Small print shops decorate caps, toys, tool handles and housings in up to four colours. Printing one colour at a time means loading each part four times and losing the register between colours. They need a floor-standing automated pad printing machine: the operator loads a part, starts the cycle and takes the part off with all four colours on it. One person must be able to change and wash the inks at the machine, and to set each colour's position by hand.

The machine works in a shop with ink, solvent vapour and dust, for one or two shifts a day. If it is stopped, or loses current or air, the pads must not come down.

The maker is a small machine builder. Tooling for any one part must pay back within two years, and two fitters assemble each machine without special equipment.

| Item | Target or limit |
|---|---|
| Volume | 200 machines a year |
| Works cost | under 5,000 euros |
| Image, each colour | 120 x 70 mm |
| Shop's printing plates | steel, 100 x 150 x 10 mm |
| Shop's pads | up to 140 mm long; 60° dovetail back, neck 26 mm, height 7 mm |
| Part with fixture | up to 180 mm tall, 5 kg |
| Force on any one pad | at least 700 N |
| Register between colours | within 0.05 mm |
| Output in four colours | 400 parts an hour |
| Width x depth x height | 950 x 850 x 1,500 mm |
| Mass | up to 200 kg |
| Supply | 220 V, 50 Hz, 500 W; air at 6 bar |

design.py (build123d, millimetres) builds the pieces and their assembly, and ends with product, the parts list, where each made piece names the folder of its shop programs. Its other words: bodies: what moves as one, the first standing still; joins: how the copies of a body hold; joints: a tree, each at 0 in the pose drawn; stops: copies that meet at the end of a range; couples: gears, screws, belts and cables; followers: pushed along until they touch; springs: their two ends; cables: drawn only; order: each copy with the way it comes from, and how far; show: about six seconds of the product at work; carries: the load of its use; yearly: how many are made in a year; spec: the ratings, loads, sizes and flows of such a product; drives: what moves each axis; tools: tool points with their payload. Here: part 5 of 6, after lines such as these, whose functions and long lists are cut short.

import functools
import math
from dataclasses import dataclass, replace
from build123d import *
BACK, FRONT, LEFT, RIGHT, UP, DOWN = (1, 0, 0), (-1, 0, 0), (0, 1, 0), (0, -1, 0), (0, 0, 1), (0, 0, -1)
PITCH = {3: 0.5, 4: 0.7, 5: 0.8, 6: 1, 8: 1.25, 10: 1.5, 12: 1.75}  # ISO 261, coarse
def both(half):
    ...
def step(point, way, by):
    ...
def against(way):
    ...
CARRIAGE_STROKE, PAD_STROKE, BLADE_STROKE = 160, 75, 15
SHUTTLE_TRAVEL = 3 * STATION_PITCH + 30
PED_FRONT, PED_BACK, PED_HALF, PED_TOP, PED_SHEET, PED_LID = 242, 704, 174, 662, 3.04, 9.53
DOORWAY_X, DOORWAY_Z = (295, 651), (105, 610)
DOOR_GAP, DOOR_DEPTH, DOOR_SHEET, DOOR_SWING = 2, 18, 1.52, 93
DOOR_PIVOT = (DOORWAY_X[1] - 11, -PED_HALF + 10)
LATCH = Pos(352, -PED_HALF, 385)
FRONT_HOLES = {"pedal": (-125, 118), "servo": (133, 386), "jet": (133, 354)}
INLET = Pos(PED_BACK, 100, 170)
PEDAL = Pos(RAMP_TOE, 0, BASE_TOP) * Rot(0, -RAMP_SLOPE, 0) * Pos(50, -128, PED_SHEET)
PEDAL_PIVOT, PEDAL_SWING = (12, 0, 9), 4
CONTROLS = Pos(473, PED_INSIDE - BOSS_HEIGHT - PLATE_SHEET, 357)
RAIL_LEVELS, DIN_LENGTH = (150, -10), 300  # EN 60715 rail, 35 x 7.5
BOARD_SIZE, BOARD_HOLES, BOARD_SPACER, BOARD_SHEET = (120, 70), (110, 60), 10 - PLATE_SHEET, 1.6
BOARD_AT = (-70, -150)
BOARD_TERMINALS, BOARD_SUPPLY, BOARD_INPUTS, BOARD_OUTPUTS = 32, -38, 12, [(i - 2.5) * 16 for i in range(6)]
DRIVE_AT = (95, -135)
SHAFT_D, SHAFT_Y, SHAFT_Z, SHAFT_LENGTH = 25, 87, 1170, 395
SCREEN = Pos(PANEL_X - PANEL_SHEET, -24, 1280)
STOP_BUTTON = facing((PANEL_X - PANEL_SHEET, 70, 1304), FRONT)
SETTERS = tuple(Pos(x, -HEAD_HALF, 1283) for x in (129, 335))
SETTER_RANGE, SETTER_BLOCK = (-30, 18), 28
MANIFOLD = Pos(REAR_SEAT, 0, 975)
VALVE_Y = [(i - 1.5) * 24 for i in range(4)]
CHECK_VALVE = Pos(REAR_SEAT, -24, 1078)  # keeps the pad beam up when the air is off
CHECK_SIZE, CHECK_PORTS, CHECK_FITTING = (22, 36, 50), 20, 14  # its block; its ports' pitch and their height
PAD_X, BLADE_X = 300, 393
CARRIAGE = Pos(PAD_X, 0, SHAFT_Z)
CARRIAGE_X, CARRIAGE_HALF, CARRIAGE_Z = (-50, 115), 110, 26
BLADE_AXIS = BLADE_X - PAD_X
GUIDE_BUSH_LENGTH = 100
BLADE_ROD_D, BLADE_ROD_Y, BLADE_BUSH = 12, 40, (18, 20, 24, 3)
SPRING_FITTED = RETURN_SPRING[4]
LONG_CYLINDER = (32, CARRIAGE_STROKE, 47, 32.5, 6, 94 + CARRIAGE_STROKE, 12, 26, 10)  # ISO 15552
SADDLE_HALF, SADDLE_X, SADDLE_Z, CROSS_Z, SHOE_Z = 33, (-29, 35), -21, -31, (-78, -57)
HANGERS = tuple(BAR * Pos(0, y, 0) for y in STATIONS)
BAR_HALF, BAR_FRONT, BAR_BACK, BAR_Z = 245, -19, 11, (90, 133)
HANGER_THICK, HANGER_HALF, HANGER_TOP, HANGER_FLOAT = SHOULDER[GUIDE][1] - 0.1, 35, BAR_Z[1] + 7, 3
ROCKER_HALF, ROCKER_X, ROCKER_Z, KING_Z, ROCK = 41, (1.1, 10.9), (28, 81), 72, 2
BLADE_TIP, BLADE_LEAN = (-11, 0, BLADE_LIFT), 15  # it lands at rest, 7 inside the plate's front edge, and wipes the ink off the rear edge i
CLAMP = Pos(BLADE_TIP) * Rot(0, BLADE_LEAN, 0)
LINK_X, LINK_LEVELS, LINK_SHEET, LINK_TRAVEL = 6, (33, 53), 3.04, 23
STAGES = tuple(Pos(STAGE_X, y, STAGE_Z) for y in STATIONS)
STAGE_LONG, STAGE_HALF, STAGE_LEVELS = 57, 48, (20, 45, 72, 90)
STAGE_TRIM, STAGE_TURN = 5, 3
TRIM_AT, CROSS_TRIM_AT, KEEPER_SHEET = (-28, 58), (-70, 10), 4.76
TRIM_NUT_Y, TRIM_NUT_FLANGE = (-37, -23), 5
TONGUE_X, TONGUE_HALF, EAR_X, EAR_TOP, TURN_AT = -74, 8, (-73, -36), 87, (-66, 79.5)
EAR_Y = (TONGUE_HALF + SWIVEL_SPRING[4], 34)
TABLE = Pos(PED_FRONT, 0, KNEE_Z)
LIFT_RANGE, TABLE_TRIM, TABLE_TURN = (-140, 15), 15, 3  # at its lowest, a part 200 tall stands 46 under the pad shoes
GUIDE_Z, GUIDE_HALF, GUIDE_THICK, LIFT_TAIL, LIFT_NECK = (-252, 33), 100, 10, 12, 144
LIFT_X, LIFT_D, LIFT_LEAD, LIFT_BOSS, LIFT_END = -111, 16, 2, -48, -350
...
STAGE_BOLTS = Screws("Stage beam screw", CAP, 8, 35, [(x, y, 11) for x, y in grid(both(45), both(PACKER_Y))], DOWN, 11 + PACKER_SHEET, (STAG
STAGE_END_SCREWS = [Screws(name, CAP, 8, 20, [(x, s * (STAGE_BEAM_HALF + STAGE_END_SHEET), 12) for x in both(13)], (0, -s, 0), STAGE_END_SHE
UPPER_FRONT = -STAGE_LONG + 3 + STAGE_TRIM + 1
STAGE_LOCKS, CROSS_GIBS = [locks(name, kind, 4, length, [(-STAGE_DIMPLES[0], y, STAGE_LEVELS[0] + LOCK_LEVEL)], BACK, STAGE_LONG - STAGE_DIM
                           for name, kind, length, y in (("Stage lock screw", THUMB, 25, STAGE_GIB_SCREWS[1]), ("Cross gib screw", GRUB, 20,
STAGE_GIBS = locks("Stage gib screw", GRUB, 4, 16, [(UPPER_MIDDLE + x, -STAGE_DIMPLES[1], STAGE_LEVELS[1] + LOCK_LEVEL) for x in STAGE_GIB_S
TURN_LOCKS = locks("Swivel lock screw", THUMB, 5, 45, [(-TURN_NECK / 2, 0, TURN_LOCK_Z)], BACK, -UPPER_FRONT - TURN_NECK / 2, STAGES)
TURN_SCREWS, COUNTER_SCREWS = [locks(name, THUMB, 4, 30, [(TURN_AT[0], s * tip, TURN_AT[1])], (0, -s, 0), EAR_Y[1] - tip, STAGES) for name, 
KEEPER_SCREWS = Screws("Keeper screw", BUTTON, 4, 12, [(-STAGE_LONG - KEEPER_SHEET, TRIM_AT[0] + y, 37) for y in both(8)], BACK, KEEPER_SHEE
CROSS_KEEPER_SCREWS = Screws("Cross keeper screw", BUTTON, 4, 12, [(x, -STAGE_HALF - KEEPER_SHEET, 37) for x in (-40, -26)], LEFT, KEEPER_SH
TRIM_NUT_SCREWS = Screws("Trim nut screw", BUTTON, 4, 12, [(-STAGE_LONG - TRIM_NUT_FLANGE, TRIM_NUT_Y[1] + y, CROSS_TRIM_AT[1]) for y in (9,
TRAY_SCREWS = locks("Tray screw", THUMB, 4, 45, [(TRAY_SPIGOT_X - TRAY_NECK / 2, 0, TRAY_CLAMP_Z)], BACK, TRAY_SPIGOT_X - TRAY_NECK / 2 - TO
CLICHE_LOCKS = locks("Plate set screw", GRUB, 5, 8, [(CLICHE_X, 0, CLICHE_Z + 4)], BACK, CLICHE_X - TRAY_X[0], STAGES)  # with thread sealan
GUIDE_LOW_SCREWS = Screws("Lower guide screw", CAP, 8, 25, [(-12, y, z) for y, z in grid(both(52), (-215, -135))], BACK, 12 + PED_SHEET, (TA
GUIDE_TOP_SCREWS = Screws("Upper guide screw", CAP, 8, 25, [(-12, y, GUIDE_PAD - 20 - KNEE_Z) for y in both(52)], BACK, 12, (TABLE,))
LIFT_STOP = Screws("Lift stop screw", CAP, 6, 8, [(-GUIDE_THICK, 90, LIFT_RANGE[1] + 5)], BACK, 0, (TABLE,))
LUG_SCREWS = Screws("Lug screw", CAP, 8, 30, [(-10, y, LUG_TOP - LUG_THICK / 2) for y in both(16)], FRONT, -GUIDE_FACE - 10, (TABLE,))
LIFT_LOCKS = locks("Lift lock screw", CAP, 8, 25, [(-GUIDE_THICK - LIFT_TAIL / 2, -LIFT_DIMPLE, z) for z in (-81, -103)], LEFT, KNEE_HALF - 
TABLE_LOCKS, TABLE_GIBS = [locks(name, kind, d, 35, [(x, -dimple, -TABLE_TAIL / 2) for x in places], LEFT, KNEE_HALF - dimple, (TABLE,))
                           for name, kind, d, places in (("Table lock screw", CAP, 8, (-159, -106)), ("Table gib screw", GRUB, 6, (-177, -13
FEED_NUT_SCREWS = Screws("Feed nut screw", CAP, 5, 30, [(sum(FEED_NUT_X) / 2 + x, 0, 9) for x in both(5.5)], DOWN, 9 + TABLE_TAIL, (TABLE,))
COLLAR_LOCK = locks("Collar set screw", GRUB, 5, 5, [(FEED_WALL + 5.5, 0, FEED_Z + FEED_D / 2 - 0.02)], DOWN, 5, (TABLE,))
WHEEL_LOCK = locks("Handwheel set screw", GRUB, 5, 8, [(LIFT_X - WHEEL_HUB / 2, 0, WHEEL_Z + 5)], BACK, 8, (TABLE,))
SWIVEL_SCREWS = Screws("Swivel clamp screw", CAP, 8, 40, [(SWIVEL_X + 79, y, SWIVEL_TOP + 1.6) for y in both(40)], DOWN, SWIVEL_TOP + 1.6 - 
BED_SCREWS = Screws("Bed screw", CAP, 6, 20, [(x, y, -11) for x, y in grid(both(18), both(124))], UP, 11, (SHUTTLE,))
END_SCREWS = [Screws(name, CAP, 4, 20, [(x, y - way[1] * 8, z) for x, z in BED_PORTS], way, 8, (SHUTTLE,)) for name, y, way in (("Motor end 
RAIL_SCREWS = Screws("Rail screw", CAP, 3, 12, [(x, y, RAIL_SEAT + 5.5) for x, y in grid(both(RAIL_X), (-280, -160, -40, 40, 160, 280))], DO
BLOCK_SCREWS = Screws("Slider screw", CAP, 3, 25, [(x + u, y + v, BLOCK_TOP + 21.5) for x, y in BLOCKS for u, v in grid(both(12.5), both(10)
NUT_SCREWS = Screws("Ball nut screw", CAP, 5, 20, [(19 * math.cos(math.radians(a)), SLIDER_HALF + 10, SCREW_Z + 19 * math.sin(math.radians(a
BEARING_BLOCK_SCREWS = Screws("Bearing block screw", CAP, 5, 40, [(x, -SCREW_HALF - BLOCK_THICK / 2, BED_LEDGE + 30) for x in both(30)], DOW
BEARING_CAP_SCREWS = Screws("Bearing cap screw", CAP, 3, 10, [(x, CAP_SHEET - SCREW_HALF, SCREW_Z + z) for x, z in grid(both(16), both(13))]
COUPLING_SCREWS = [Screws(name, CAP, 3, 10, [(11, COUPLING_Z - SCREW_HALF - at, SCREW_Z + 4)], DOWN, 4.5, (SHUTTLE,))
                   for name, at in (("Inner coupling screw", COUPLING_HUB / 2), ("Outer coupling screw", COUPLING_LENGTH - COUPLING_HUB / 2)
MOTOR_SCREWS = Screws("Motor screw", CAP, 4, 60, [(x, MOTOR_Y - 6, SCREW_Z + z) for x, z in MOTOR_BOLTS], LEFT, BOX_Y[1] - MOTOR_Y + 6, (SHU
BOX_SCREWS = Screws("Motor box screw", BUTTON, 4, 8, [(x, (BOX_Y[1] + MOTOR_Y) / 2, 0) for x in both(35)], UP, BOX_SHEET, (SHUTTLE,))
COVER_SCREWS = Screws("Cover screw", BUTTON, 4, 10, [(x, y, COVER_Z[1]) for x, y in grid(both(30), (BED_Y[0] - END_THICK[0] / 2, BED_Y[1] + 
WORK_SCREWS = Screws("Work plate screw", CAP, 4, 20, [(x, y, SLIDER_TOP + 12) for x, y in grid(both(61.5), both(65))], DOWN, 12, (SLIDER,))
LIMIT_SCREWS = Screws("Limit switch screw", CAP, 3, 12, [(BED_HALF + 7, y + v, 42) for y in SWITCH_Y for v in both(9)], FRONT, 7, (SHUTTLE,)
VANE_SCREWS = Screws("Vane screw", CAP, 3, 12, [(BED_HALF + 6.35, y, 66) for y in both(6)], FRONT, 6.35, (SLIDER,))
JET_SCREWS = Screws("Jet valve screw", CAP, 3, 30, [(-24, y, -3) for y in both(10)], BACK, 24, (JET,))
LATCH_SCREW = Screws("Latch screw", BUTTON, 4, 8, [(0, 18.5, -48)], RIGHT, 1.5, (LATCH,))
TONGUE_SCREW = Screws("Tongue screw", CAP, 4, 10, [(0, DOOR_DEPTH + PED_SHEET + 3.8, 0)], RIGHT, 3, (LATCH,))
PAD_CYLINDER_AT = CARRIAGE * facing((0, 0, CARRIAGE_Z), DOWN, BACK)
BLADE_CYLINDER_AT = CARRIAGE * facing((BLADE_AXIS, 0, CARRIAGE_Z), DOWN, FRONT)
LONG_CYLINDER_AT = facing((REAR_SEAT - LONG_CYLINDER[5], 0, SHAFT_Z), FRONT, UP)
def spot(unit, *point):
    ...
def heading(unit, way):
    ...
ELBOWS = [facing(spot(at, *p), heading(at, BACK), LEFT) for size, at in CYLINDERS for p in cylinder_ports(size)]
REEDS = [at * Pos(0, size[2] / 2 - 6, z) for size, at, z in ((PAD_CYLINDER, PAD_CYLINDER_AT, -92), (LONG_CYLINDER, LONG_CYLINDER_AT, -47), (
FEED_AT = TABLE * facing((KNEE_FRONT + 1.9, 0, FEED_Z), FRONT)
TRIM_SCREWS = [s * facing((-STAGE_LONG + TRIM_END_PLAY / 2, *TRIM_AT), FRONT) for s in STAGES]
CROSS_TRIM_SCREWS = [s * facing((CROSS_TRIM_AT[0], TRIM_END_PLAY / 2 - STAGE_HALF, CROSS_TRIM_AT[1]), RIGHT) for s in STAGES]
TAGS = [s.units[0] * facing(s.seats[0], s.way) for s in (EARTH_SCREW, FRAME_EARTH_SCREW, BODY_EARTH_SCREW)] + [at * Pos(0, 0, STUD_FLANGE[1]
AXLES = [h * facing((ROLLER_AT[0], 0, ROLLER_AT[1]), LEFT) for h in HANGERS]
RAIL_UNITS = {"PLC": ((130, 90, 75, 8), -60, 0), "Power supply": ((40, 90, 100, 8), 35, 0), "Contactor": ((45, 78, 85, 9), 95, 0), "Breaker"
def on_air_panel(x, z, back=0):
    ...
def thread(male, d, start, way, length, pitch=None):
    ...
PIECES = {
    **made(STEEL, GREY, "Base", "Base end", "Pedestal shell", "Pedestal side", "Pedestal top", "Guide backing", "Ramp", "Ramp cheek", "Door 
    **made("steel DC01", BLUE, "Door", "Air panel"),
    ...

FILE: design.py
# fine threads, and those that two made pieces share
for name, listed in {
    "Depth knob": thread(True, 5, (0, 0, -2), DOWN, 10), "Depth slider": thread(False, 5, (0, -4, 0), LEFT, 12),
    "Holder stem": thread(True, 8, (0, 0, CROSS_Z + 2.5), UP, 11.5), "Holder slide": thread(False, 8, (0, 0, CROSS_Z), UP, 17),
    "Carriage": thread(False, LONG_CYLINDER[8], (CARRIAGE_X[1], 0, 0), FRONT, 16, 1.25),
    "Trim screw": thread(True, 6, (0, 0, -5), DOWN, 19), "Length slide": thread(False, 6, (UPPER_FRONT, *TRIM_AT), BACK, 24),
    "Trim nut": thread(False, 6, (CROSS_TRIM_AT[0], TRIM_NUT_Y[0], CROSS_TRIM_AT[1]), LEFT, TRIM_NUT_Y[1] - TRIM_NUT_Y[0]),
    "Feed screw": thread(True, FEED_D, (0, 0, -26), DOWN, 49), "Feed nut": thread(False, FEED_D, (FEED_NUT_X[0], 0, FEED_Z), BACK, 22),
}.items():
    PIECES[name]["threads"] = [listed]

FOUR = range(4)


def one(*names):
    return [f"{n}-1" for n in names]


def some(name, count, first=1):
    return [f"{name}-{i}" for i in range(first, first + count)]


def at_station(i, *names):
    return [f"{n}-{i + 1}" for n in names]


def screws_of(*sets, unit=None):
    return [n for s in sets for n in s.names(unit)]


BODIES = {
    "frame": one("Base"),
    "door": one("Door", "Latch housing", "Latch bracket", "Latch button", "Door stud", "Stud nut") + ["Earth tag-4"] + screws_of(LATCH_SCREW),
    "latch": one("Latch handle", "Latch tongue") + screws_of(TONGUE_SCREW),
    "pedal": one("Pedal"),
    "stop button": one("Stop button head"),
    **{f"depth {i + 1}": at_station(i, "Depth slider", "Depth knob", "Depth switch") + screws_of(SETTER_SWITCH_SCREWS, unit=i) for i in range(2)},
    "carriage": one("Carriage", "Carriage piston", "Piston nut", "Pad cylinder", "Blade cylinder", "Reed switch") + ["Reed switch-4"] + some("Ball bush", 4) + some("Bush washer", 4) + some("Bush spacer", 2)
    + some("Guide bush", 2) + some("Guide liner", 4) + some("Blade bush", 4) + some("Elbow", 2) + some("Blade elbow", 2) + some("Return spring", 2)
    + screws_of(*BUSH_SCREWS, PAD_CYLINDER_SCREWS, BLADE_CYLINDER_SCREWS),
    "pad beam": one("Pad beam", "Pad piston", "Pad push rod", "Flag") + some("Pad guide rod", 2) + [n for i in FOUR for n in at_station(i, "Holder saddle", "Holder slide", "Holder stem", "Pad shoe")]
    + screws_of(BEAM_SCREWS, GUIDE_ROD_SCREWS, FLAG_SCREW, SADDLE_LOCKS, CROSS_LOCKS, SHOE_LOCKS, PAD_LOCKS),
    "blade bar": one("Blade bar", "Blade piston", "Blade push rod") + some("Blade guide rod", 2) + some("Spring washer", 2) + screws_of(BAR_SCREWS, SPRING_SCREWS, HANGER_SCREWS, PRESSURE_SCREWS),
    **{f"hanger {i + 1}": at_station(i, "Hanger", "Rocker stop pin", "Hanger spring") + screws_of(KING_PINS, unit=i) for i in FOUR},
    **{f"rocker {i + 1}": at_station(i, "Rocker", "Blade clamp", "Blade", "Blade jaw") + screws_of(CLAMP_SCREWS, JAW_SCREWS, *LINK_PINS, unit=i) for i in FOUR},
    **{f"links {i + 1}": some("Roller link", 2, 2 * i + 1) + at_station(i, "Roller axle") + screws_of(*AXLE_SCREWS, unit=i) for i in FOUR},
    **{f"roller {i + 1}": at_station(i, "Ink roller") for i in FOUR},
    **{f"cross slide {i + 1}": at_station(i, "Cross slide", "Cross stop pin", "Stage gib", "Trim keeper", "Cross keeper") + screws_of(STAGE_LOCKS, CROSS_GIBS, KEEPER_SCREWS, CROSS_KEEPER_SCREWS, unit=i) for i in FOUR},
    **{f"length slide {i + 1}": at_station(i, "Length slide", "Length stop pin", "Swivel spring") + at_station(4 + i, "Stage gib") + screws_of(STAGE_GIBS, TURN_LOCKS, COUNTER_SCREWS, unit=i) for i in FOUR},
    **{f"trim screw {i + 1}": at_station(i, "Trim screw") for i in FOUR},
    **{f"cross trim screw {i + 1}": at_station(4 + i, "Trim screw") for i in FOUR},
    **{f"swivel screw {i + 1}": screws_of(TURN_SCREWS, unit=i) for i in FOUR},
    **{f"tray {i + 1}": at_station(i, "Swivel top", "Tray pin", "Ink tray", "Etched plate") + screws_of(TRAY_SCREWS, CLICHE_LOCKS, unit=i) for i in FOUR},
    "handwheel": one("Lift nut", "Handwheel", "Thrust bearing race") + screws_of(WHEEL_LOCK),

    "knee": one("Knee", "Lift screw", "Lift gib", "Table gib") + some("Gib nut", 2) + screws_of(LIFT_LOCKS, TABLE_LOCKS, TABLE_GIBS),
    "feed screw": one("Feed screw", "Feed collar", "Star knob", "Knob pin") + screws_of(COLLAR_LOCK),
    "table slide": one("Table slide", "Feed nut", "Swivel pin") + some("Swivel washer", 2) + screws_of(FEED_NUT_SCREWS, SWIVEL_SCREWS),
    "shuttle bed": one("Swivel plate", "Shuttle bed", "Bearing block", "Bearing cap", "Floating bearing outer", "Motor end", "Far end", "Motor spacer", "Servo motor", "Motor box", "Motor box floor", "Shuttle cover")
    + some("Rail", 2) + some("Fixed bearing outer", 2) + some("Buffer", 4) + some("Motor dowel", 2) + some("Small gland", 3, 2) + some("Small gland nut", 3, 2) + some("Limit switch", 3) + ["Box stud-1", "Earth tag-5", "Stud nut-2"]
    + screws_of(BED_SCREWS, *END_SCREWS, RAIL_SCREWS, BEARING_BLOCK_SCREWS, BEARING_CAP_SCREWS, MOTOR_SCREWS, BOX_SCREWS, COVER_SCREWS, LIMIT_SCREWS),
    "shuttle plug": one("Shuttle plug"),
    "motor plug": one("Motor plug"),
    "ball screw": one("Ball screw", "Bearing nut", "Floating bearing inner", "Coupling", "Servo rotor") + some("Fixed bearing inner", 2) + screws_of(*COUPLING_SCREWS),
    "slider": one("Slider", "Ball nut", "Vane", "Work plate", "Jet valve", "Jet needle", "Hose connector") + some("Rail block", 4) + screws_of(BLOCK_SCREWS, NUT_SCREWS, WORK_SCREWS, VANE_SCREWS, JET_SCREWS),
    "jet hose": one("Jointed hose", "Nozzle"),
}

JOINS = [
    # MAG fillet welds on the stand, TIG on the stainless covers
    *[[n, "Base-1", "weld"] for n in some("Base end", 2) + some("Ramp cheek", 2) + one("Pedestal shell")],
    *[[n, "Pedestal shell-1", "weld"] for n in some("Door lug", 2) + one("Pedestal top", "Guide backing", "Door stop")],
    *[["Ramp-1", n, "weld"] for n in some("Ramp cheek", 2)],
    *[[n, "Pedestal side-1", "weld"] for n in some("Plate boss", 4)],
    *[[n, "Hood-1", "weld"] for n in some("Hood cheek", 2)],
    ["Motor box floor-1", "Motor box-1", "weld"],
    one("Door stud", "Door") + ["weld"],
    one("Box stud", "Motor box") + ["weld"],
    ["Pedal base-1", "Ramp-1", "rests"],
    ["Blade gauge-1", "Air panel-1", "clamp"],  # by the stirrup that is sold with it and isn't drawn
    # the contact block, and the units on the mounting rails, latch on by spring clips of their own
    ["Stop contacts-1", "Stop button body-1", "clamp"],
    *[[f"{n}-1", f"Mounting rail-{level + 1}", "clamp"] for n, (_, _, level) in RAIL_UNITS.items()],
    *[[n, "Control plate-1", "press"] for n in some("Standoff", 4) + some("Control plate nut", 7)],
    *[[n, "Pedestal shell-1", "press"] for n in some("Side panel nut", 8) + one("Frame earth nut")],
    *[[n, c, "clamp"] for n, c in zip(some("Reed switch", 4), one("Pad cylinder", "Carriage cylinder", "Carriage cylinder", "Blade cylinder"))],
    *[[n, "Carriage-1", "press"] for n in some("Guide bush", 2) + some("Blade bush", 4)],
    *[[n, bush, "press"] for n, bush in zip(some("Guide liner", 4), 2 * some("Guide bush", 2))],
    *[[n, "Pad beam-1", "press"] for n in some("Pad guide rod", 2)],
    *[[n, "Bearing block-1", "press"] for n in some("Motor dowel", 2)],
    *[at_station(i, a, b) + ["press"] for i in FOUR for a, b in (("Rocker stop pin", "Hanger"), ("Tray pin", "Swivel top"), ("Cross stop pin", "Cross slide"), ("Length stop pin", "Length slide"))],
    one("Knob pin", "Feed screw") + ["press"],
    one("Swivel pin", "Table slide") + ["press"],
    one("Floating bearing inner", "Ball screw") + ["press"],
    one("Coupling", "Ball screw") + ["clamp"],
    one("Coupling", "Servo rotor") + ["clamp"],
]


def joint(name, kind, on, moves, at, axis, limits=None, **more):
    return {"name": name, "type": kind, "on": on, "moves": moves, "at": list(at), "axis": list(axis), **({"range": list(limits)} if limits else {}), **more}


def stops(name, limits, *pairs):
    return [{"joint": name, "at": at, "between": list(pair)} for at, pair in zip(limits, pairs * 2)]


SHUTTLE_RANGE = (-SHUTTLE_TRAVEL / 2 - SHUTTLE_AT, SHUTTLE_TRAVEL / 2 - SHUTTLE_AT)
# the swivel screw comes out of its ear one way; the other way, its flat tip turns the tray as far as the stop pin
TURN_TRAVEL = (TONGUE_HALF - EAR_Y[1] - 1, round((-TURN_AT[0] - 0.4 * TURN_SCREWS.d) * math.tan(math.radians(STAGE_TURN)) - 0.01, 2))
JOINTS = [
    joint("carriage", "slide", "frame", "carriage", spot(CARRIAGE, 0, 0, 0), BACK, (-CARRIAGE_STROKE, 0)),
    joint("pads", "slide", "carriage", "pad beam", spot(CARRIAGE, 0, 0, 0), UP, (-PAD_STROKE, 0), after={"carriage": -CARRIAGE_STROKE}),  # in work, the depth switches reverse it short of its end
    joint("blades", "slide", "carriage", "blade bar", spot(CARRIAGE, BLADE_AXIS, 0, 0), UP, (-BLADE_STROKE, 0)),  # it moves only while the carriage stands at one of its ends
    *[joint(f"hanger {i + 1}", "slide", "blade bar", f"hanger {i + 1}", spot(h, BAR_BACK, 0, sum(BAR_Z) / 2), UP, (0, HANGER_FLOAT)) for i, h in enumerate(HANGERS)],
    *[joint(f"rocker {i + 1}", "hinge", f"hanger {i + 1}", f"rocker {i + 1}", spot(h, 6, 0, KING_Z), BACK, both(ROCK), holds_by="load") for i, h in enumerate(HANGERS)],
    *[joint(f"links {i + 1}", "slide", f"rocker {i + 1}", f"links {i + 1}", spot(h, LINK_X, 0, sum(LINK_LEVELS) / 2), UP, (0, LINK_TRAVEL)) for i, h in enumerate(HANGERS)],
    *[joint(f"roller {i + 1}", "hinge", f"links {i + 1}", f"roller {i + 1}", spot(a, 0, 0, 0), LEFT) for i, a in enumerate(AXLES)],
    *[joint(f"tray {i + 1} across", "slide", "frame", f"cross slide {i + 1}", spot(s, 0, 0, STAGE_LEVELS[0]), LEFT, both(STAGE_TRIM), holds_by=[f"Stage gib-{i + 1}", "Stage beam-1"]) for i, s in enumerate(STAGES)],
    *[joint(f"tray {i + 1} along", "slide", f"cross slide {i + 1}", f"length slide {i + 1}", spot(s, 0, 0, STAGE_LEVELS[1]), BACK, both(STAGE_TRIM), holds_by=[f"Stage gib-{i + 5}", f"Cross slide-{i + 1}"]) for i, s in enumerate(STAGES)],
    *[joint(f"trim screw {i + 1}", "hinge", f"cross slide {i + 1}", f"trim screw {i + 1}", spot(t, 0, 0, 0), FRONT, both(STAGE_TRIM * 360 / PITCH[6])) for i, t in enumerate(TRIM_SCREWS)],
    *[joint(f"cross trim screw {i + 1}", "hinge", f"cross slide {i + 1}", f"cross trim screw {i + 1}", spot(t, 0, 0, 0), RIGHT, both(STAGE_TRIM * 360 / PITCH[6])) for i, t in enumerate(CROSS_TRIM_SCREWS)],
    *[joint(f"swivel screw {i + 1}", "screw", f"length slide {i + 1}", f"swivel screw {i + 1}", spot(s, TURN_AT[0], -EAR_Y[1], TURN_AT[1]), LEFT, [round(v * 360 / PITCH[4]) for v in TURN_TRAVEL], pitch=PITCH[4], comes_out=True)
      for i, s in enumerate(STAGES)],
    *[joint(f"tray {i + 1} swivel", "hinge", f"length slide {i + 1}", f"tray {i + 1}", spot(s, 0, 0, STAGE_LEVELS[2]), UP, both(STAGE_TURN), holds_by=at_station(i, "Swivel lock screw", "Swivel top")) for i, s in enumerate(STAGES)],
    joint("handwheel", "hinge", "frame", "handwheel", spot(TABLE, LIFT_X, 0, WHEEL_Z), DOWN, [v * 360 / LIFT_LEAD for v in LIFT_RANGE]),
    joint("lift", "slide", "frame", "knee", spot(TABLE, -GUIDE_THICK, 0, -60), UP, LIFT_RANGE, holds_by=one("Lift gib", "Lift guide")),
    joint("feed screw", "hinge", "knee", "feed screw", spot(FEED_AT, 0, 0, -8), FRONT, both(TABLE_TRIM * 360 / PITCH[FEED_D])),
    joint("table along", "slide", "knee", "table slide", spot(TABLE, SWIVEL_X, 0, 0), BACK, both(TABLE_TRIM), holds_by=one("Table gib", "Table slide")),
    # the table has no slide across: the servo's offset trims it
    joint("table swivel", "hinge", "table slide", "shuttle bed", spot(TABLE, SWIVEL_X, 0, SLIDE_TOP), UP, both(TABLE_TURN), holds_by=one("Swivel washer", "Swivel plate")),
    joint("shuttle", "slide", "shuttle bed", "slider", spot(SLIDER, 0, 0, SCREW_Z), LEFT, SHUTTLE_RANGE),
    joint("ball screw", "hinge", "shuttle bed", "ball screw", spot(SCREW_AT, 0, 0, 0), RIGHT),
    *[joint(name, "hinge", "shuttle bed", name, at, PLUG_WAY, slack=True) for name, at in (("shuttle plug", PLUG_ENDS[0]), ("motor plug", MOTOR_PLUG_AT))],
    joint("jet hose", "hinge", "slider", "jet hose", spot(JET, *HOSE_PATH[0]), LEFT, (0, HOSE_DROP), flexes="Jointed hose-1", holds_by=one("Jointed hose", "Hose connector")),
    *[joint(name, "slide", "frame", f"depth {i + 1}", spot(s, 0, 0, 0), UP, SETTER_RANGE, holds_by=at_station(i, "Depth knob", "Depth plate")) for i, (name, s) in enumerate(zip(("print depth", "pick-up depth"), SETTERS))],
    joint("door", "hinge", "frame", "door", (*DOOR_PIVOT, sum(DOORWAY_Z) / 2), UP, (0, DOOR_SWING), after={"latch": 90}, holds_by="hand"),
    joint("latch", "hinge", "door", "latch", spot(LATCH, 0, 0, 0), LEFT, holds_by=one("Latch handle", "Latch housing")),  # its lever pops out before it turns
    joint("pedal", "hinge", "frame", "pedal", spot(PEDAL, *PEDAL_PIVOT), LEFT, (0, PEDAL_SWING), holds_by=one("Pedal", "Pedal base")),  # the foot switch's own spring lifts it
    joint("stop button", "slide", "frame", "stop button", spot(STOP_BUTTON, 0, 0, 5), BACK, (0, 4), holds_by=one("Stop button head", "Stop button body")),
]

STOPS = [
    *stops("carriage", (-CARRIAGE_STROKE, 0), one("Carriage piston", "Carriage cylinder")),
    *stops("pads", (-PAD_STROKE, 0), one("Pad piston", "Pad cylinder")),
    *stops("blades", (-BLADE_STROKE, 0), one("Blade piston", "Blade cylinder")),
    *[s for i in FOUR for s in (
        *stops(f"hanger {i + 1}", (0, HANGER_FLOAT), [f"Hanger-{i + 1}", "Blade bar-1"], [f"Hanger-{i + 1}", f"Hanger screw-{2 * i + 1}"]),
        *stops(f"rocker {i + 1}", both(ROCK), at_station(i, "Rocker", "Rocker stop pin")),
        *stops(f"links {i + 1}", (0, LINK_TRAVEL), *[[f"Roller link-{2 * i + 1}", n] for n in LINK_PINS[0].names(i)[::-1]]),
        *stops(f"tray {i + 1} across", both(STAGE_TRIM), [f"Cross stop pin-{i + 1}", "Stage beam-1"]),
        *stops(f"tray {i + 1} along", both(STAGE_TRIM), at_station(i, "Length stop pin", "Cross slide")),
        *stops(f"tray {i + 1} swivel", both(STAGE_TURN), at_station(i, "Length stop pin", "Swivel top")))],
    *stops("lift", LIFT_RANGE, one("Knee", "Lift lug"), one("Knee", "Lift stop screw")),
    *stops("table along", both(TABLE_TRIM), one("Feed nut", "Feed collar"), one("Feed nut", "Knee")),
    *stops("table swivel", both(TABLE_TURN), one("Swivel clamp screw", "Swivel plate")),
    *stops("shuttle", SHUTTLE_RANGE, ["Slider-1", "Buffer-1"], ["Slider-1", "Buffer-3"]),
    *stops("print depth", SETTER_RANGE, at_station(0, "Depth slider", "Depth plate"), at_station(0, "Depth slider", "Depth stop screw")),
    *stops("pick-up depth", SETTER_RANGE, at_station(1, "Depth slider", "Depth plate"), at_station(1, "Depth slider", "Depth stop screw")),
    *stops("door", (0, DOOR_SWING), one("Door", "Door stop"), one("Door", "Pedestal shell")),
    *stops("pedal", (PEDAL_SWING,), one("Pedal", "Pedal base")),
    *stops("stop button", (4,), one("Stop button head", "Stop button body")),
]

COUPLES = [
    {"follows": "ball screw", "drive": "shuttle", "ratio": 360 / SCREW_LEAD, "between": one("Ball screw", "Ball nut"), "unit": True},
    {"follows": "lift", "drive": "handwheel", "ratio": LIFT_LEAD / 360, "between": one("Lift screw", "Lift nut")},
    {"follows": "table along", "drive": "feed screw", "ratio": PITCH[FEED_D] / 360, "between": one("Feed nut", "Feed screw")},
    *[{"follows": f"tray {i + 1} along", "drive": f"trim screw {i + 1}", "ratio": PITCH[6] / 360, "between": at_station(i, "Length slide", "Trim screw")} for i in FOUR],
    *[{"follows": f"tray {i + 1} across", "drive": f"cross trim screw {i + 1}", "ratio": -PITCH[6] / 360, "between": [f"Trim nut-{i + 1}", f"Trim screw-{i + 5}"]} for i in FOUR],
]

FOLLOWERS = [
    *[{"joint": f"hanger {i + 1}", "between": at_station(i, "Blade", "Etched plate"), "toward": -1} for i in FOUR],
    *[{"joint": f"links {i + 1}", "between": at_station(i, "Ink roller", "Etched plate", "Ink tray"), "toward": -1} for i in FOUR],
    *[{"joint": f"tray {i + 1} swivel", "between": at_station(i, "Swivel top", "Swivel screw"), "toward": 1} for i in FOUR],
]

SPRINGS = [
    *[{"copy": f"Return spring-{i + 1}", "from": ["carriage", [BLADE_X, y, SPRING_TOP - SPRING_FITTED]], "to": ["blade bar", [BLADE_X, y, SPRING_TOP]]} for i, y in enumerate(both(BLADE_ROD_Y))],
    *[{"copy": f"Hanger spring-{i + 1}", "from": [f"hanger {i + 1}", spot(h, BLADE_TIP[0], 0, HANGER_TOP)], "to": ["blade bar", spot(h, BLADE_TIP[0], 0, HANGER_SPRING_TOP)]} for i, h in enumerate(HANGERS)],
    *[{"copy": f"Swivel spring-{i + 1}", "from": [f"tray {i + 1}", spot(s, TURN_AT[0], TONGUE_HALF, TURN_AT[1])], "to": [f"length slide {i + 1}", spot(s, TURN_AT[0], EAR_Y[0], TURN_AT[1])]} for i, s in enumerate(STAGES)],
]


def put(names, way=None, travel=0):
    names = one(names) if isinstance(names, str) and not names.startswith("@") else [names] if isinstance(names, str) else names
    return [{"put": names, **({"from": list(way), "travel": travel} if way else {})}]


def drive(*sets, unit=None, sunk=0):
    return [s for screws in sets for s in put(screws.names(unit), heading(screws.units[0], against(screws.way)), screws.length + sunk + 1)]


def group(name, steps, way, travel):
    return [{"group": name, "steps": steps}, *put("@" + name, way, travel)]


def holder_steps(i):
    saddle, slide, stem, shoe = [[n] for n in at_station(i, "Holder saddle", "Holder slide", "Holder stem", "Pad shoe")]
    return [*put(saddle), *put(slide, FRONT, 60), *drive(CROSS_LOCKS, unit=i), *put(stem, DOWN, 20), *put(shoe, DOWN, 20), *drive(SHOE_LOCKS, PAD_LOCKS, unit=i)]


def rocker_steps(i):
    rocker, clamp, blade, jaw, axle, roller = [[n] for n in at_station(i, "Rocker", "Blade clamp", "Blade", "Blade jaw", "Roller axle", "Ink roller")]
    front, down = heading(CLAMP, FRONT), heading(CLAMP, DOWN)
    return [*put(rocker), *put(clamp, front, 15), *drive(CLAMP_SCREWS, unit=i), *put(blade, down, 25), *put(jaw, down, 25), *drive(JAW_SCREWS, unit=i),
            *put([f"Roller link-{2 * i + 1}"], RIGHT, 10), *drive(LINK_PINS[0], unit=i), *put(axle, LEFT, 20), *drive(AXLE_SCREWS[0], unit=i), *put(roller, LEFT, 80),
            *put([f"Roller link-{2 * i + 2}"], LEFT, 10), *drive(LINK_PINS[1], AXLE_SCREWS[1], unit=i)]


def swivel_steps(i):
    length, top, dowel, spring = [[n] for n in at_station(i, "Length slide", "Swivel top", "Tray pin", "Swivel spring")]
    return [*put(length), *put(top, UP, 20), *put(dowel, UP, 15), *drive(TURN_LOCKS, TURN_SCREWS, unit=i), *put(spring, UP, 15), *drive(COUNTER_SCREWS, unit=i)]


def stage_steps(i):
    cross, low_gib, low_pin, high_pin, keeper, screw, cross_keeper, tray, plate = [[n] for n in at_station(
        i, "Cross slide", "Stage gib", "Cross stop pin", "Length stop pin", "Trim keeper", "Trim screw", "Cross keeper", "Ink tray", "Etched plate")]
    high_gib, cross_screw = [[n] for n in at_station(4 + i, "Stage gib", "Trim screw")]
    return [*put(cross, RIGHT, 560), *put(low_gib, RIGHT, 100), *put(low_pin, UP, 30), *drive(STAGE_LOCKS, CROSS_GIBS, unit=i),
            *group(f"swivel {i + 1}", swivel_steps(i), FRONT, 120), *put(high_gib, FRONT, 105), *put(high_pin, UP, 45), *drive(STAGE_GIBS, unit=i),
            *put(screw, FRONT, 30), *put(keeper, RIGHT, 30), *drive(KEEPER_SCREWS, unit=i), *put(cross_screw, RIGHT, 30), *put(cross_keeper, UP, 20), *drive(CROSS_KEEPER_SCREWS, unit=i),
            *put(tray, UP, 20), *drive(TRAY_SCREWS, unit=i), *put(plate, UP, 30), *drive(CLICHE_LOCKS, unit=i)]


STAND_STEPS = [
    *put("Base"), *put(["Base end-1"], FRONT, 20), *put(["Base end-2"], BACK, 20),
    *group("shell", [*put("Pedestal shell"), *put(some("Side panel nut", 8), RIGHT, 10), *put("Frame earth nut", BACK, 10),
                     *put("Guide backing", BACK, 20), *put(some("Door lug", 2), LEFT, 20), *put("Door stop", LEFT, 20), *put("Pedestal top", UP, 20)], UP, 20),
    *put(some("Ramp cheek", 2), UP, 50), *put("Ramp", FRONT, 50),
    *put("Grommet", FRONT, 10), {"put": one("Small gland", "Large gland"), "path": [[100, 0, 0], [0, 330, 0]]}, *put(one("Small gland nut", "Large gland nut"), FRONT, 10),
    *put("Mains inlet", BACK, 30), *drive(INLET_SCREWS), *put(["Earth tag-2"], FRONT, 40), *drive(FRAME_EARTH_SCREW, sunk=35),
    *group("door", [*put("Door"), *put("Door stud", LEFT, 20), *put(["Earth tag-4"], LEFT, 12), *put("Stud nut", LEFT, 12),
                    *put(one("Latch housing", "Latch handle", "Latch button"), RIGHT, 30), *put("Latch bracket", LEFT, 20), *drive(LATCH_SCREW)], RIGHT, 30),
    *put("Door washer", LEFT, 20), *drive(*DOOR_PINS, sunk=15), *put("Latch tongue", LEFT, 10), *drive(TONGUE_SCREW),
    *put("Body", UP, 30), *put(some("Body washer", 4), DOWN, 10), *drive(BODY_BOLTS), *put(["Earth tag-3"], DOWN, 15), *drive(BODY_EARTH_SCREW, sunk=35),
]
CONTROL_STEPS = [
    *group("controls", [
        *put("Pedestal side"), *put(some("Plate boss", 4), RIGHT, 20),
        *group("control plate", [*put("Control plate"), *put(some("Standoff", 4) + some("Control plate nut", 7), LEFT, 12)], RIGHT, 20), *drive(CONTROL_SCREWS), *put(some("Mounting rail", 2), RIGHT, 10), *drive(DIN_SCREWS),
        *[s for n in ("PLC", "Power supply", "Contactor", "Breaker", "Terminals") for s in put(n, BACK, 300)],  # slid on here; they also clip on and off from the front, through the door
        *put("Servo drive", RIGHT, 20), *drive(DRIVE_SCREWS), *put("Valve board", RIGHT, 20), *drive(BOARD_SCREWS), *put("Earth tag", RIGHT, 5), *drive(EARTH_SCREW)], LEFT, 170),
    *drive(SIDE_SCREWS),
]
CARRIAGE_STEPS = [
    *group("carriage", [
        *put("Carriage"), *put(some("Guide bush", 2) + some("Blade bush", 2), DOWN, GUIDE_BUSH_LENGTH), *put(some("Blade bush", 2, 3), UP, 25),
        *put(some("Guide liner", 2), DOWN, 25), *put(some("Guide liner", 2, 3), UP, 25), *put(some("Bush spacer", 2), FRONT, 120),
        *put(some("Ball bush", 2), FRONT, 62), *put(some("Ball bush", 2, 3), BACK, 62), *put(some("Bush washer", 2), FRONT, 5), *put(some("Bush washer", 2, 3), BACK, 5), *drive(*BUSH_SCREWS),
        *put(one("Pad cylinder", "Pad piston"), UP, 20), *drive(PAD_CYLINDER_SCREWS), *put(some("Elbow", 2), BACK, 10), *put(["Reed switch-1"], heading(PAD_CYLINDER_AT, LEFT), 10),
        *group("blade cylinder", [*put(one("Blade cylinder", "Blade piston")), *put(some("Blade elbow", 2), FRONT, 10), *put(["Reed switch-4"], heading(BLADE_CYLINDER_AT, LEFT), 10)], UP, 20), *drive(BLADE_CYLINDER_SCREWS)], DOWN, 190),
    *put(some("Carriage shaft", 2), FRONT, SHAFT_LENGTH + 5), *drive(SHAFT_LOCKS, sunk=10),
    *group("long cylinder", [
        *put(one("Carriage cylinder", "Carriage piston")), *put("Piston nut", FRONT, 25), *put(some("Elbow", 2, 3), UP, 10), *put(some("Reed switch", 2, 2), heading(LONG_CYLINDER_AT, LEFT), 10),
        *put("Cylinder mount", BACK, 10), *drive(LONG_CYLINDER_SCREWS)], BACK, 320),
    *drive(MOUNT_SCREWS),
    *put("Blade push rod", DOWN, 70), *put(some("Blade guide rod", 2), UP, 190), *put(some("Return spring", 2), UP, 45), *put(some("Spring washer", 2), UP, 5), *drive(SPRING_SCREWS),
    *group("bar", [*put("Blade bar"), *put(some("Hanger", 4), BACK, 35), *put(some("Rocker stop pin", 4), BACK, 22), *drive(HANGER_SCREWS), *put(some("Hanger spring", 4), UP, 15), *drive(PRESSURE_SCREWS)], DOWN, 20),
    *drive(BAR_SCREWS, sunk=8),
]
PRINT_STEPS = [
    *put(some("Stage packer", 2), UP, 20), *put("Stage beam", UP, 20), *drive(STAGE_BOLTS, sunk=20),
    *put(some("Trim nut", 4), FRONT, 10), *drive(TRIM_NUT_SCREWS),
    *put("Pad push rod", DOWN, 70), *group("beam", [*put("Pad beam"), *put(some("Pad guide rod", 2), UP, 30), *drive(GUIDE_ROD_SCREWS, sunk=12)], DOWN, 185), *drive(BEAM_SCREWS, sunk=12),
    *put("Flag", UP, 10), *drive(FLAG_SCREW),
    *[s for i in FOUR[::-1] for s in stage_steps(i)],
    *put(["Stage end-1"], RIGHT, 10), *put(["Stage end-2"], LEFT, 10), *drive(*STAGE_END_SCREWS),
    *[s for i in FOUR for s in ({"group": f"rocker {i + 1}", "steps": rocker_steps(i)}, {"put": [f"@rocker {i + 1}"], "path": [[-5, 0, 0], [0, 0, 8.5], [-65, 0, 0], [0, 0, 30]]})], *drive(KING_PINS),
    *[s for i in FOUR[::-1] for s in group(f"holder {i + 1}", holder_steps(i), RIGHT, 500)], *drive(SADDLE_LOCKS),
]
TABLE_STEPS = [
    *group("guide", [*put("Lift guide"), *put("Lift lug", FRONT, 20), *drive(LUG_SCREWS)], FRONT, 30), *drive(GUIDE_LOW_SCREWS, GUIDE_TOP_SCREWS),
    *put(one("Thrust bearing seat", "Thrust bearing race"), UP, 20), *put("Lift nut", UP, 30), *put("Handwheel", UP, 25), *drive(WHEEL_LOCK),
    *group("knee", [
        *put("Knee"), *put("Table slide", FRONT, 200), *put("Table gib", FRONT, 215), *put("Swivel pin", UP, 25), *put("Feed nut", DOWN, 40), *drive(FEED_NUT_SCREWS), *put("Feed collar", UP, 45), *put("Feed screw", FRONT, 80), *drive(COLLAR_LOCK),
        *put("Star knob", FRONT, 20), *put("Knob pin", heading(FEED_AT, RIGHT), 25), *put(some("Gib nut", 2), RIGHT, 5), *drive(TABLE_LOCKS, TABLE_GIBS)], UP, 160),
    *put("Lift screw", DOWN, 240), *put("Lift gib", UP, 160), *drive(LIFT_LOCKS, LIFT_STOP),
]

SHUTTLE_STEPS = [
    *group("shuttle", [
        *put("Shuttle bed"), *put(one("Rail") + some("Rail block", 2), UP, 50), *put(["Rail-2", *some("Rail block", 2, 3)], UP, 50), *drive(RAIL_SCREWS), *put("Slider", UP, 50), *drive(BLOCK_SCREWS),
        *group("ball screw", [*put(one("Ball screw", "Ball nut")), *put(one("Floating bearing inner", "Floating bearing outer"), LEFT, 15)], LEFT, 690), *drive(NUT_SCREWS),
        *group("fixed bearings", [*put("Bearing block"), *put(["Fixed bearing inner-1", "Fixed bearing outer-1"], LEFT, 20), *put(["Fixed bearing inner-2", "Fixed bearing outer-2"], LEFT, 10),
                                  *put("Bearing cap", LEFT, 10), *drive(BEARING_CAP_SCREWS), *put(some("Buffer", 2), LEFT, 12), *put(some("Motor dowel", 2), RIGHT, 15)], RIGHT, 75),
        *drive(BEARING_BLOCK_SCREWS), *put("Bearing nut", RIGHT, 40), *put("Coupling", RIGHT, 20), *drive(COUPLING_SCREWS[0], sunk=10), *put("Motor end", RIGHT, 50), *drive(END_SCREWS[0]), *put("Motor spacer", RIGHT, 40),
        *put(one("Servo motor", "Servo rotor"), RIGHT, 35), *drive(MOTOR_SCREWS), *drive(COUPLING_SCREWS[1], sunk=30),
        *group("far end", [*put("Far end"), *put(some("Buffer", 2, 3), RIGHT, 12)], LEFT, 25), *drive(END_SCREWS[1]),
        *put("Shuttle cover", UP, 25), *drive(COVER_SCREWS),
        *group("motor box", [*put("Motor box"), *put("Motor box floor", DOWN, 75), *put("Box stud", BACK, 10), *put(["Earth tag-5"], BACK, 12), *put(["Stud nut-2"], BACK, 12),
                             *put(some("Small gland", 3, 2), BACK, 10), {"put": some("Small gland nut", 3, 2), "path": [[-12, 0, 0], [0, 110, 0]]}], RIGHT, 155), *drive(BOX_SCREWS),
        *put(some("Limit switch", 3), BACK, 10), *drive(LIMIT_SCREWS), *put("Vane", BACK, 10), *drive(VANE_SCREWS),
        *put(one("Jet valve", "Jet needle", "Hose connector", "Jointed hose", "Nozzle"), UP, 40), *drive(JET_SCREWS), *put("Work plate", LEFT, 200), *drive(WORK_SCREWS),
        *put("Swivel plate", DOWN, 20), *drive(BED_SCREWS)], UP, 22),
    *put(some("Swivel washer", 2), UP, 10), *drive(SWIVEL_SCREWS), *put("Shuttle plug", BACK, 40), *put("Motor plug", FRONT, 40),
]
COVER_STEPS = [
    *group("valves", [*put("Manifold"), *put(some("Valve", 2) + one("Carriage valve", "Pad valve"), FRONT, 20), *drive(VALVE_SCREWS), *put("Rear cover", BACK, 10), *drive(MANIFOLD_SCREWS),
                      *put(one("Check valve", "Carriage regulator"), FRONT, 20), *drive(CHECK_SCREWS, REGULATOR_SCREWS)], BACK, 80), *drive(REAR_SCREWS),
    *group("air panel", [*put("Air panel"), *put(one("Blade gauge", "Blade gauge dial"), RIGHT, 35), *put("Blade regulator", RIGHT, 50), *put(["Panel nut-2"], LEFT, 45),
                         *put(some("Throttle", 4), LEFT, 25), *put(some("Throttle nut", 4), RIGHT, 25)], RIGHT, 50), *drive(AIR_PANEL_SCREWS),
    *put("Air main grommet", RIGHT, 20), *put("Filter bracket", RIGHT, 20), *drive(FILTER_SCREWS), *put(one("Filter head", "Filter knob", "Filter bowl", "Filter drain", "Filter gauge", "Filter dial", "Filter outlet", "Filter inlet"), DOWN, 55), *put("Filter nut", UP, 55),
    *[s for i in range(2) for s in group(f"depth {i + 1}", [*put([f"Depth slider-{i + 1}"]), *put([f"Depth switch-{i + 1}"], LEFT, 10), *drive(SETTER_SWITCH_SCREWS, unit=i), *put([f"Depth plate-{i + 1}"], RIGHT, 10),
                                                          *put([f"Depth knob-{i + 1}"], RIGHT, 15), *drive(SETTER_STOPS, unit=i)], RIGHT, 35)], *drive(SETTER_SCREWS),
    *group("front panel", [*put("Front panel"), *put(one("Screen", "Screen mask", "Screen glass"), FRONT, 35), *drive(SCREEN_SCREWS), *put(one("Stop button body", "Stop button head"), FRONT, 25), *put("Panel nut", BACK, 25), *put("Stop contacts", BACK, 10)], FRONT, 55), *drive(PANEL_SCREWS),
    *group("hood", [*put("Hood"), *put(["Hood cheek-1"], RIGHT, 10), *put(["Hood cheek-2"], LEFT, 10)], FRONT, 60), *drive(HOOD_SCREWS),
    *put(["Guard-1"], RIGHT, 10), *put(["Guard-2"], LEFT, 10), *drive(*GUARD_SCREWS), *put("Top cover", UP, 10), *drive(LID_SCREWS),
    *put(one("Pedal base", "Pedal"), UP, 30),
]

# Electrics
# 220 V, 6 A: inlet (switch, fuse, filter) -> breaker -> terminals -> power supply (0.6 A), and two poles of the contactor -> servo drive (2.8 A, 8.4 A peak), in 1.5 mm2.
# Earth: inlet -> screw on the pedestal -> door, body, and screw on the control plate -> servo drive, power supply and 0 V; from the drive, a core of the motor's lead earths motor, shuttle and motor box.
#   The seats of all earth tags are kept bare of paint.
# 24 V, 2.5 A from the power supply: PLC (0.25 A), screen (0.2 A), sensors (0.1 A), contactor coil (0.13 A).
# Switched 24 V, 0.7 A, through the stop button's second contact and the contactor's third pole: valve board.
# Terminals, bridged in threes: neutral, live, 24 V and 0 V; two single ways and a bridged pair take the stop button's two loops.
# Stop button, two channels: PLC output -> first NC contact -> contactor coil -> 0 V, which cuts the drive's mains and the valves;
#   24 V -> second NC contact -> the valves' supply, the drive's enable input (it brakes at once) and a PLC input. The contactor's auxiliary contact reports to the PLC,
#   which takes a reset on the screen only if both channels have opened. Without current, pads and blades rise, and the carriage has air on both sides:
#   it can be pushed by hand, is balanced by its regulator, and starts again against its throttles.
# Servo motor: servo drive, through the black sleeve and the motor plug; the PLC's pulse output commands the drive.
# Its encoder, and the home and two limit switches of the shuttle: inputs of the servo drive, through the same sleeve and the signal plug; they join the signal lead inside the motor box.
# Five valve coils (carriage out and in, pads down, blades down, air jet), 0.13 A each: valve board, switched by five PLC outputs; one lead each up the column. The board's sixth driver is spare.
# Two depth switches, four reed switches and the pedal: PLC inputs, one lead each. Screen: the PLC's serial port and 24 V in one cable.
#   The blades come down while the front reed switch reports the carriage at rest; the blade cylinder's reed switch then starts the back stroke.
# Air, 6 bar: filter regulator -> manifold (8 mm) -> valves -> throttles, or blade regulator and orifices -> cylinders and air jet (6 mm). The jet valve's other port is plugged.
#   Both lines of the pads pass the pilot-operated check valve, between their valve and their throttles.
#   The line to the rear end of the carriage's cylinder passes a regulator, set to 5.2 bar, after its throttle.

BROWN_WIRE, BLUE_WIRE, EARTH_WIRE, RED_WIRE = "#7a4a25 plastic", "#2c62c9 plastic", "#8fb82a plastic", "red plastic"
SIGNAL, SLEEVE, TUBE = "grey plastic", "black rubber", "#3f9be6 plastic"
UPPER_LANE, LOWER_LANE = 590, 280  # where the leads cross the control plate


def lead(d, finish, *way, radius=0):
    """A cable along a row of corners, which it rounds. From a body's name on, it is tied to that body."""
    body, stations = "frame", []
    for item in way:
        if isinstance(item, str):
            body = item
        else:
            stations.append((body, Vector(*item)))
    legs = [b - a for (_, a), (_, b) in zip(stations, stations[1:])]
    bent = [False, *[a.get_angle(b) > 1 for a, b in zip(legs, legs[1:])], False]
    through = [(*stations[0], legs[0])]
    for i, (before, after) in enumerate(zip(legs, legs[1:]), 1):
        body, corner = stations[i]
        room = min(before.length / (1 + bent[i - 1]), after.length / (1 + bent[i + 1]))
        cut = min((radius or 4.5 * d) * math.tan(math.radians(before.get_angle(after)) / 2), room)
        through += [(body, corner - before.normalized() * cut, before), (body, corner + after.normalized() * cut, after)]
    through.append((*stations[-1], legs[-1]))
    through = [a for a, b in zip(through, through[1:]) if (a[1] - b[1]).length > 1] + through[-1:]
    return {"d": d, "finish": finish, "through": [[body, [round(v, 2) for v in p], [round(v, 4) for v in way.normalized()]] for body, p, way in through]}


def terminal(name, number, side):
    """Where a lead enters a unit on the mounting rail; side 1 is its top."""
    (width, height, depth, pitch), x, level = RAIL_UNITS[name]
    return spot(CONTROLS, x + (number - (int(width // pitch) - 1) / 2) * pitch, 24 - depth, RAIL_LEVELS[level] + side * height / 2)


def to_lane(point, z):
    return [point, (point[0], point[1], z)]


def jumper(d, finish, start, end, lane):
    return lead(d, finish, *to_lane(start, lane), *to_lane(end, lane)[::-1])


def board_terminal(x, side):
    return spot(CONTROLS, BOARD_AT[0] + x, -BOARD_SPACER - BOARD_SHEET - 3, BOARD_AT[1] + side * BOARD_TERMINALS)


def drive_plug(z, reach=45):
    plug = spot(CONTROLS, DRIVE_AT[0] - 13, -142, DRIVE_AT[1] + z)
    return [step(plug, RIGHT, reach), plug]


def from_input(number, x, y):
    """From an input of the PLC to the foot of a riser in the column."""
    return [*to_lane(terminal("PLC", number, 1), UPPER_LANE), (x, y, UPPER_LANE)]


def valve_port(i, side, reach=48):
    port = spot(MANIFOLD, -66, VALVE_Y[i], side * 10)
    return [port, step(port, FRONT, reach)]


def check_port(across, side, reach):
    """Across 1 goes to the pad valve, -1 to the throttles; side is that of the valve's port."""
    port = spot(CHECK_VALVE, -CHECK_SIZE[0] - CHECK_FITTING, across * CHECK_PORTS / 2, -side * CHECK_PORTS / 2)
    return [port, step(port, FRONT, reach)]


def panel_port(at, offset, depth):
    port = spot(on_air_panel(*at), offset, 0, -depth)
    return [step(port, LEFT, 36), port]


def elbow_port(i, y):
    port = spot(ELBOWS[i], 18, 0, 11.5)
    return [(port[0], y, port[2]), port]


def through_front(name):
    return (PED_FRONT + 70, *FRONT_HOLES[name])


def mains_wires():
    wires = []
    for i, colour in enumerate((BROWN_WIRE, BLUE_WIRE)):
        inlet, low = spot(INLET, -26, 7 - 14 * i, -12), 110 - 8 * i
        wires += [lead(3, colour, inlet, (640, *inlet[1:]), (640, inlet[1], low), *to_lane(terminal("Breaker", i, -1), low)[::-1]),
                  jumper(3, colour, terminal("Breaker", i, 1), terminal("Terminals", 3 - 3 * i, 1), 412 - 6 * i),
                  jumper(3, colour, terminal("Terminals", 4 - 3 * i, 1), terminal("Power supply", i, -1), 436 - 6 * i),
                  jumper(3, colour, terminal("Terminals", 5 - 3 * i, 1), terminal("Contactor", i, -1), 418 - 6 * i),
                  lead(3, colour, *to_lane(terminal("Contactor", i, 1), 570 + 6 * i), (555 + 8 * i, -20, 570 + 6 * i), *drive_plug(50 - 9 * i, 32))]
    frame_tag, plate_tag = spot(INLET, -PED_SHEET - 0.5, 0, 70), spot(CONTROLS, *step(EARTH_SCREW.seats[0], LEFT, 0.5))
    inlet, body_tag, door_tag = spot(INLET, -26, 0, 12), spot(TAGS[2], 0, 0, 0.5), spot(TAGS[3], 0, 0, 0.5)
    return wires + [
        lead(3, EARTH_WIRE, step(frame_tag, (-0.4, -0.6, 0.7), 5), (680, 50, 300), (640, -100, 560), (598, -122, 625), step(body_tag, (0.8, 0, -0.6), 5)),
        lead(3, EARTH_WIRE, step(frame_tag, (-0.4, -0.9, 0), 5), (680, 40, 235), (650, -70, 130), "door", (615, -135, 125), step(door_tag, (0.6, 0.3, -0.75), 5)),
        lead(3, EARTH_WIRE, step(plate_tag, (0.9, -0.4, 0), 5), (360, 122, 272), (420, 122, 304), *to_lane(terminal("Terminals", 17, -1), 304)[::-1]),
        lead(3, EARTH_WIRE, inlet, step(inlet, FRONT, 30), (648, inlet[1], 215), (690, inlet[1], 215), step(frame_tag, (-0.4, 0, -0.9), 5)),
        lead(3, EARTH_WIRE, step(frame_tag, (-0.4, 0, 0.9), 5), (680, 100, 300), (620, 60, 312), (420, 60, 292), (350, 130, 290), step(plate_tag, (0.5, -0.4, 0.75), 5)),
        lead(3, EARTH_WIRE, step(plate_tag, (0, -0.9, -0.4), 5), (333, 60, 232), (400, -20, 232), (530, -20, 252), *drive_plug(30, 25)),
        lead(3, EARTH_WIRE, step(plate_tag, (-0.4, -0.4, 0.8), 5), (342, 138, 310), (342, 138, 444), (342, 78, 444), *to_lane(terminal("Power supply", 2, -1), 444)[::-1])]


def control_wires():
    supply = board_terminal(BOARD_SUPPLY, 1)
    return [
        *[jumper(2.4, colour, terminal("Power supply", 3 + i, -1), terminal("Terminals", 13 + 3 * i, 1), 402 - 6 * i) for i, colour in enumerate((RED_WIRE, BLUE_WIRE))],
        *[jumper(2.4, colour, terminal("Terminals", 14 + 3 * i, 1), terminal("PLC", 14 + i, -1), 448 - 6 * i) for i, colour in enumerate((RED_WIRE, BLUE_WIRE))],
        *[jumper(2.4, colour, terminal("Terminals", way, 1), terminal("Contactor", 2 + i, -1), 410 - 6 * i) for i, (way, colour) in enumerate(((12, RED_WIRE), (15, RED_WIRE), (18, BLUE_WIRE)))],
        jumper(2.4, RED_WIRE, terminal("Contactor", 3, 1), terminal("PLC", 6, 1), 582),
        lead(2.4, RED_WIRE, *to_lane(terminal("Terminals", 11, 1), 392), (618, 112, 392), (618, 112, 586), *to_lane(terminal("PLC", 7, 1), 586)[::-1]),
        lead(2.4, RED_WIRE, *to_lane(terminal("Terminals", 12, -1), 300), (484, -38, 300), (484, -38, 182), *drive_plug(-40, 50)),
        lead(2.4, RED_WIRE, *to_lane(terminal("Contactor", 2, 1), 566), (612, 100, 566), (612, 100, 330), (536, 100, 310), *to_lane(supply, LOWER_LANE - 14)[::-1]),
        jumper(2.4, BLUE_WIRE, terminal("Terminals", 16, -1), step(supply, BACK, 2.5), LOWER_LANE),
        jumper(2.4, RED_WIRE, terminal("PLC", 12, -1), terminal("Terminals", 9, 1), 428),
        lead(2.4, RED_WIRE, *to_lane(terminal("Terminals", 10, 1), 388), (606, 112, 388), (606, 112, 560), *to_lane(terminal("Contactor", 4, 1), 560)[::-1]),
        lead(6, SIGNAL, *to_lane(terminal("PLC", 5, -1), 400), (396, 100, 310), *to_lane(board_terminal(BOARD_INPUTS, 1), 275)[::-1]),
        lead(6, SIGNAL, *to_lane(terminal("PLC", 10, -1), 425), (440, -45, 425), (440, -45, 170), *drive_plug(-52, 57))]


def head_leads():
    coils = [(0, 1), (0, -1), (1, 1), (2, 1), (3, 1)]
    leads = []
    for k, (x, (i, side)) in enumerate(zip(BOARD_OUTPUTS, coils)):
        start, coil, riser = board_terminal(x, -1), spot(MANIFOLD, -54, VALVE_Y[i], side * 58), (600 + 7 * k, -70 + 7 * k)
        leads.append(lead(4, SLEEVE, *to_lane(start, 135), (start[0], riser[1], 135), (*riser, 135), (*riser, 780), (568 + 4 * side, coil[1] + 11, 860), (568 + 4 * side, coil[1] + 11, coil[2]), step(coil, FRONT, 30), coil))
    screen, stop = spot(SCREEN, 32, 30, -15), spot(STOP_BUTTON, 0, 0, -47)
    leads += [
        lead(6, SIGNAL, *from_input(15, 524, 78), (524, 78, 1130), (524, 92, 1265), (90, 92, 1265), (90, *screen[1:]), screen),
        lead(5, SIGNAL, *to_lane(terminal("Terminals", 11, -1), 296), (500, 76, 296), (533, 76, 330), (533, 76, 1130), (533, 92, stop[2]), (135, 92, stop[2]), (90, *stop[1:]), stop)]
    for i, setter in enumerate(SETTERS):
        switch, high = spot(setter, 0, 20.5, 14), 1338 - 5 * i
        leads.append(lead(3, SLEEVE, *from_input(12 + i, 524 + 6 * i, -78), (524 + 6 * i, -78, 1130), (524 + 6 * i, switch[1], high), f"depth {i + 1}", *to_lane(switch, high)[::-1]))
    for i, reed in enumerate(REEDS[1:3]):
        switch = spot(reed, 0, 5, 0)
        leads.append(lead(2.5, SLEEVE, *from_input(10 + i, 544 + 5 * i, 44), (544 + 5 * i, 44, switch[2]), (switch[0], 44, switch[2]), switch))
    pads, blades = spot(REEDS[0], 2.6, 6.5, 0), spot(REEDS[3], 0, 6.5, -8)
    return leads + [lead(2.5, SLEEVE, *from_input(9, 540, -50), (540, -50, 1000), (660, -50, 1110), "carriage", (660, -50, pads[2]), (430, *pads[1:]), pads),
                    lead(2.5, SLEEVE, *from_input(8, 546, -44), (546, -44, 1000), (666, -44, 1110), "carriage", (666, -44, 1300), *to_lane(blades, 1300)[::-1])]
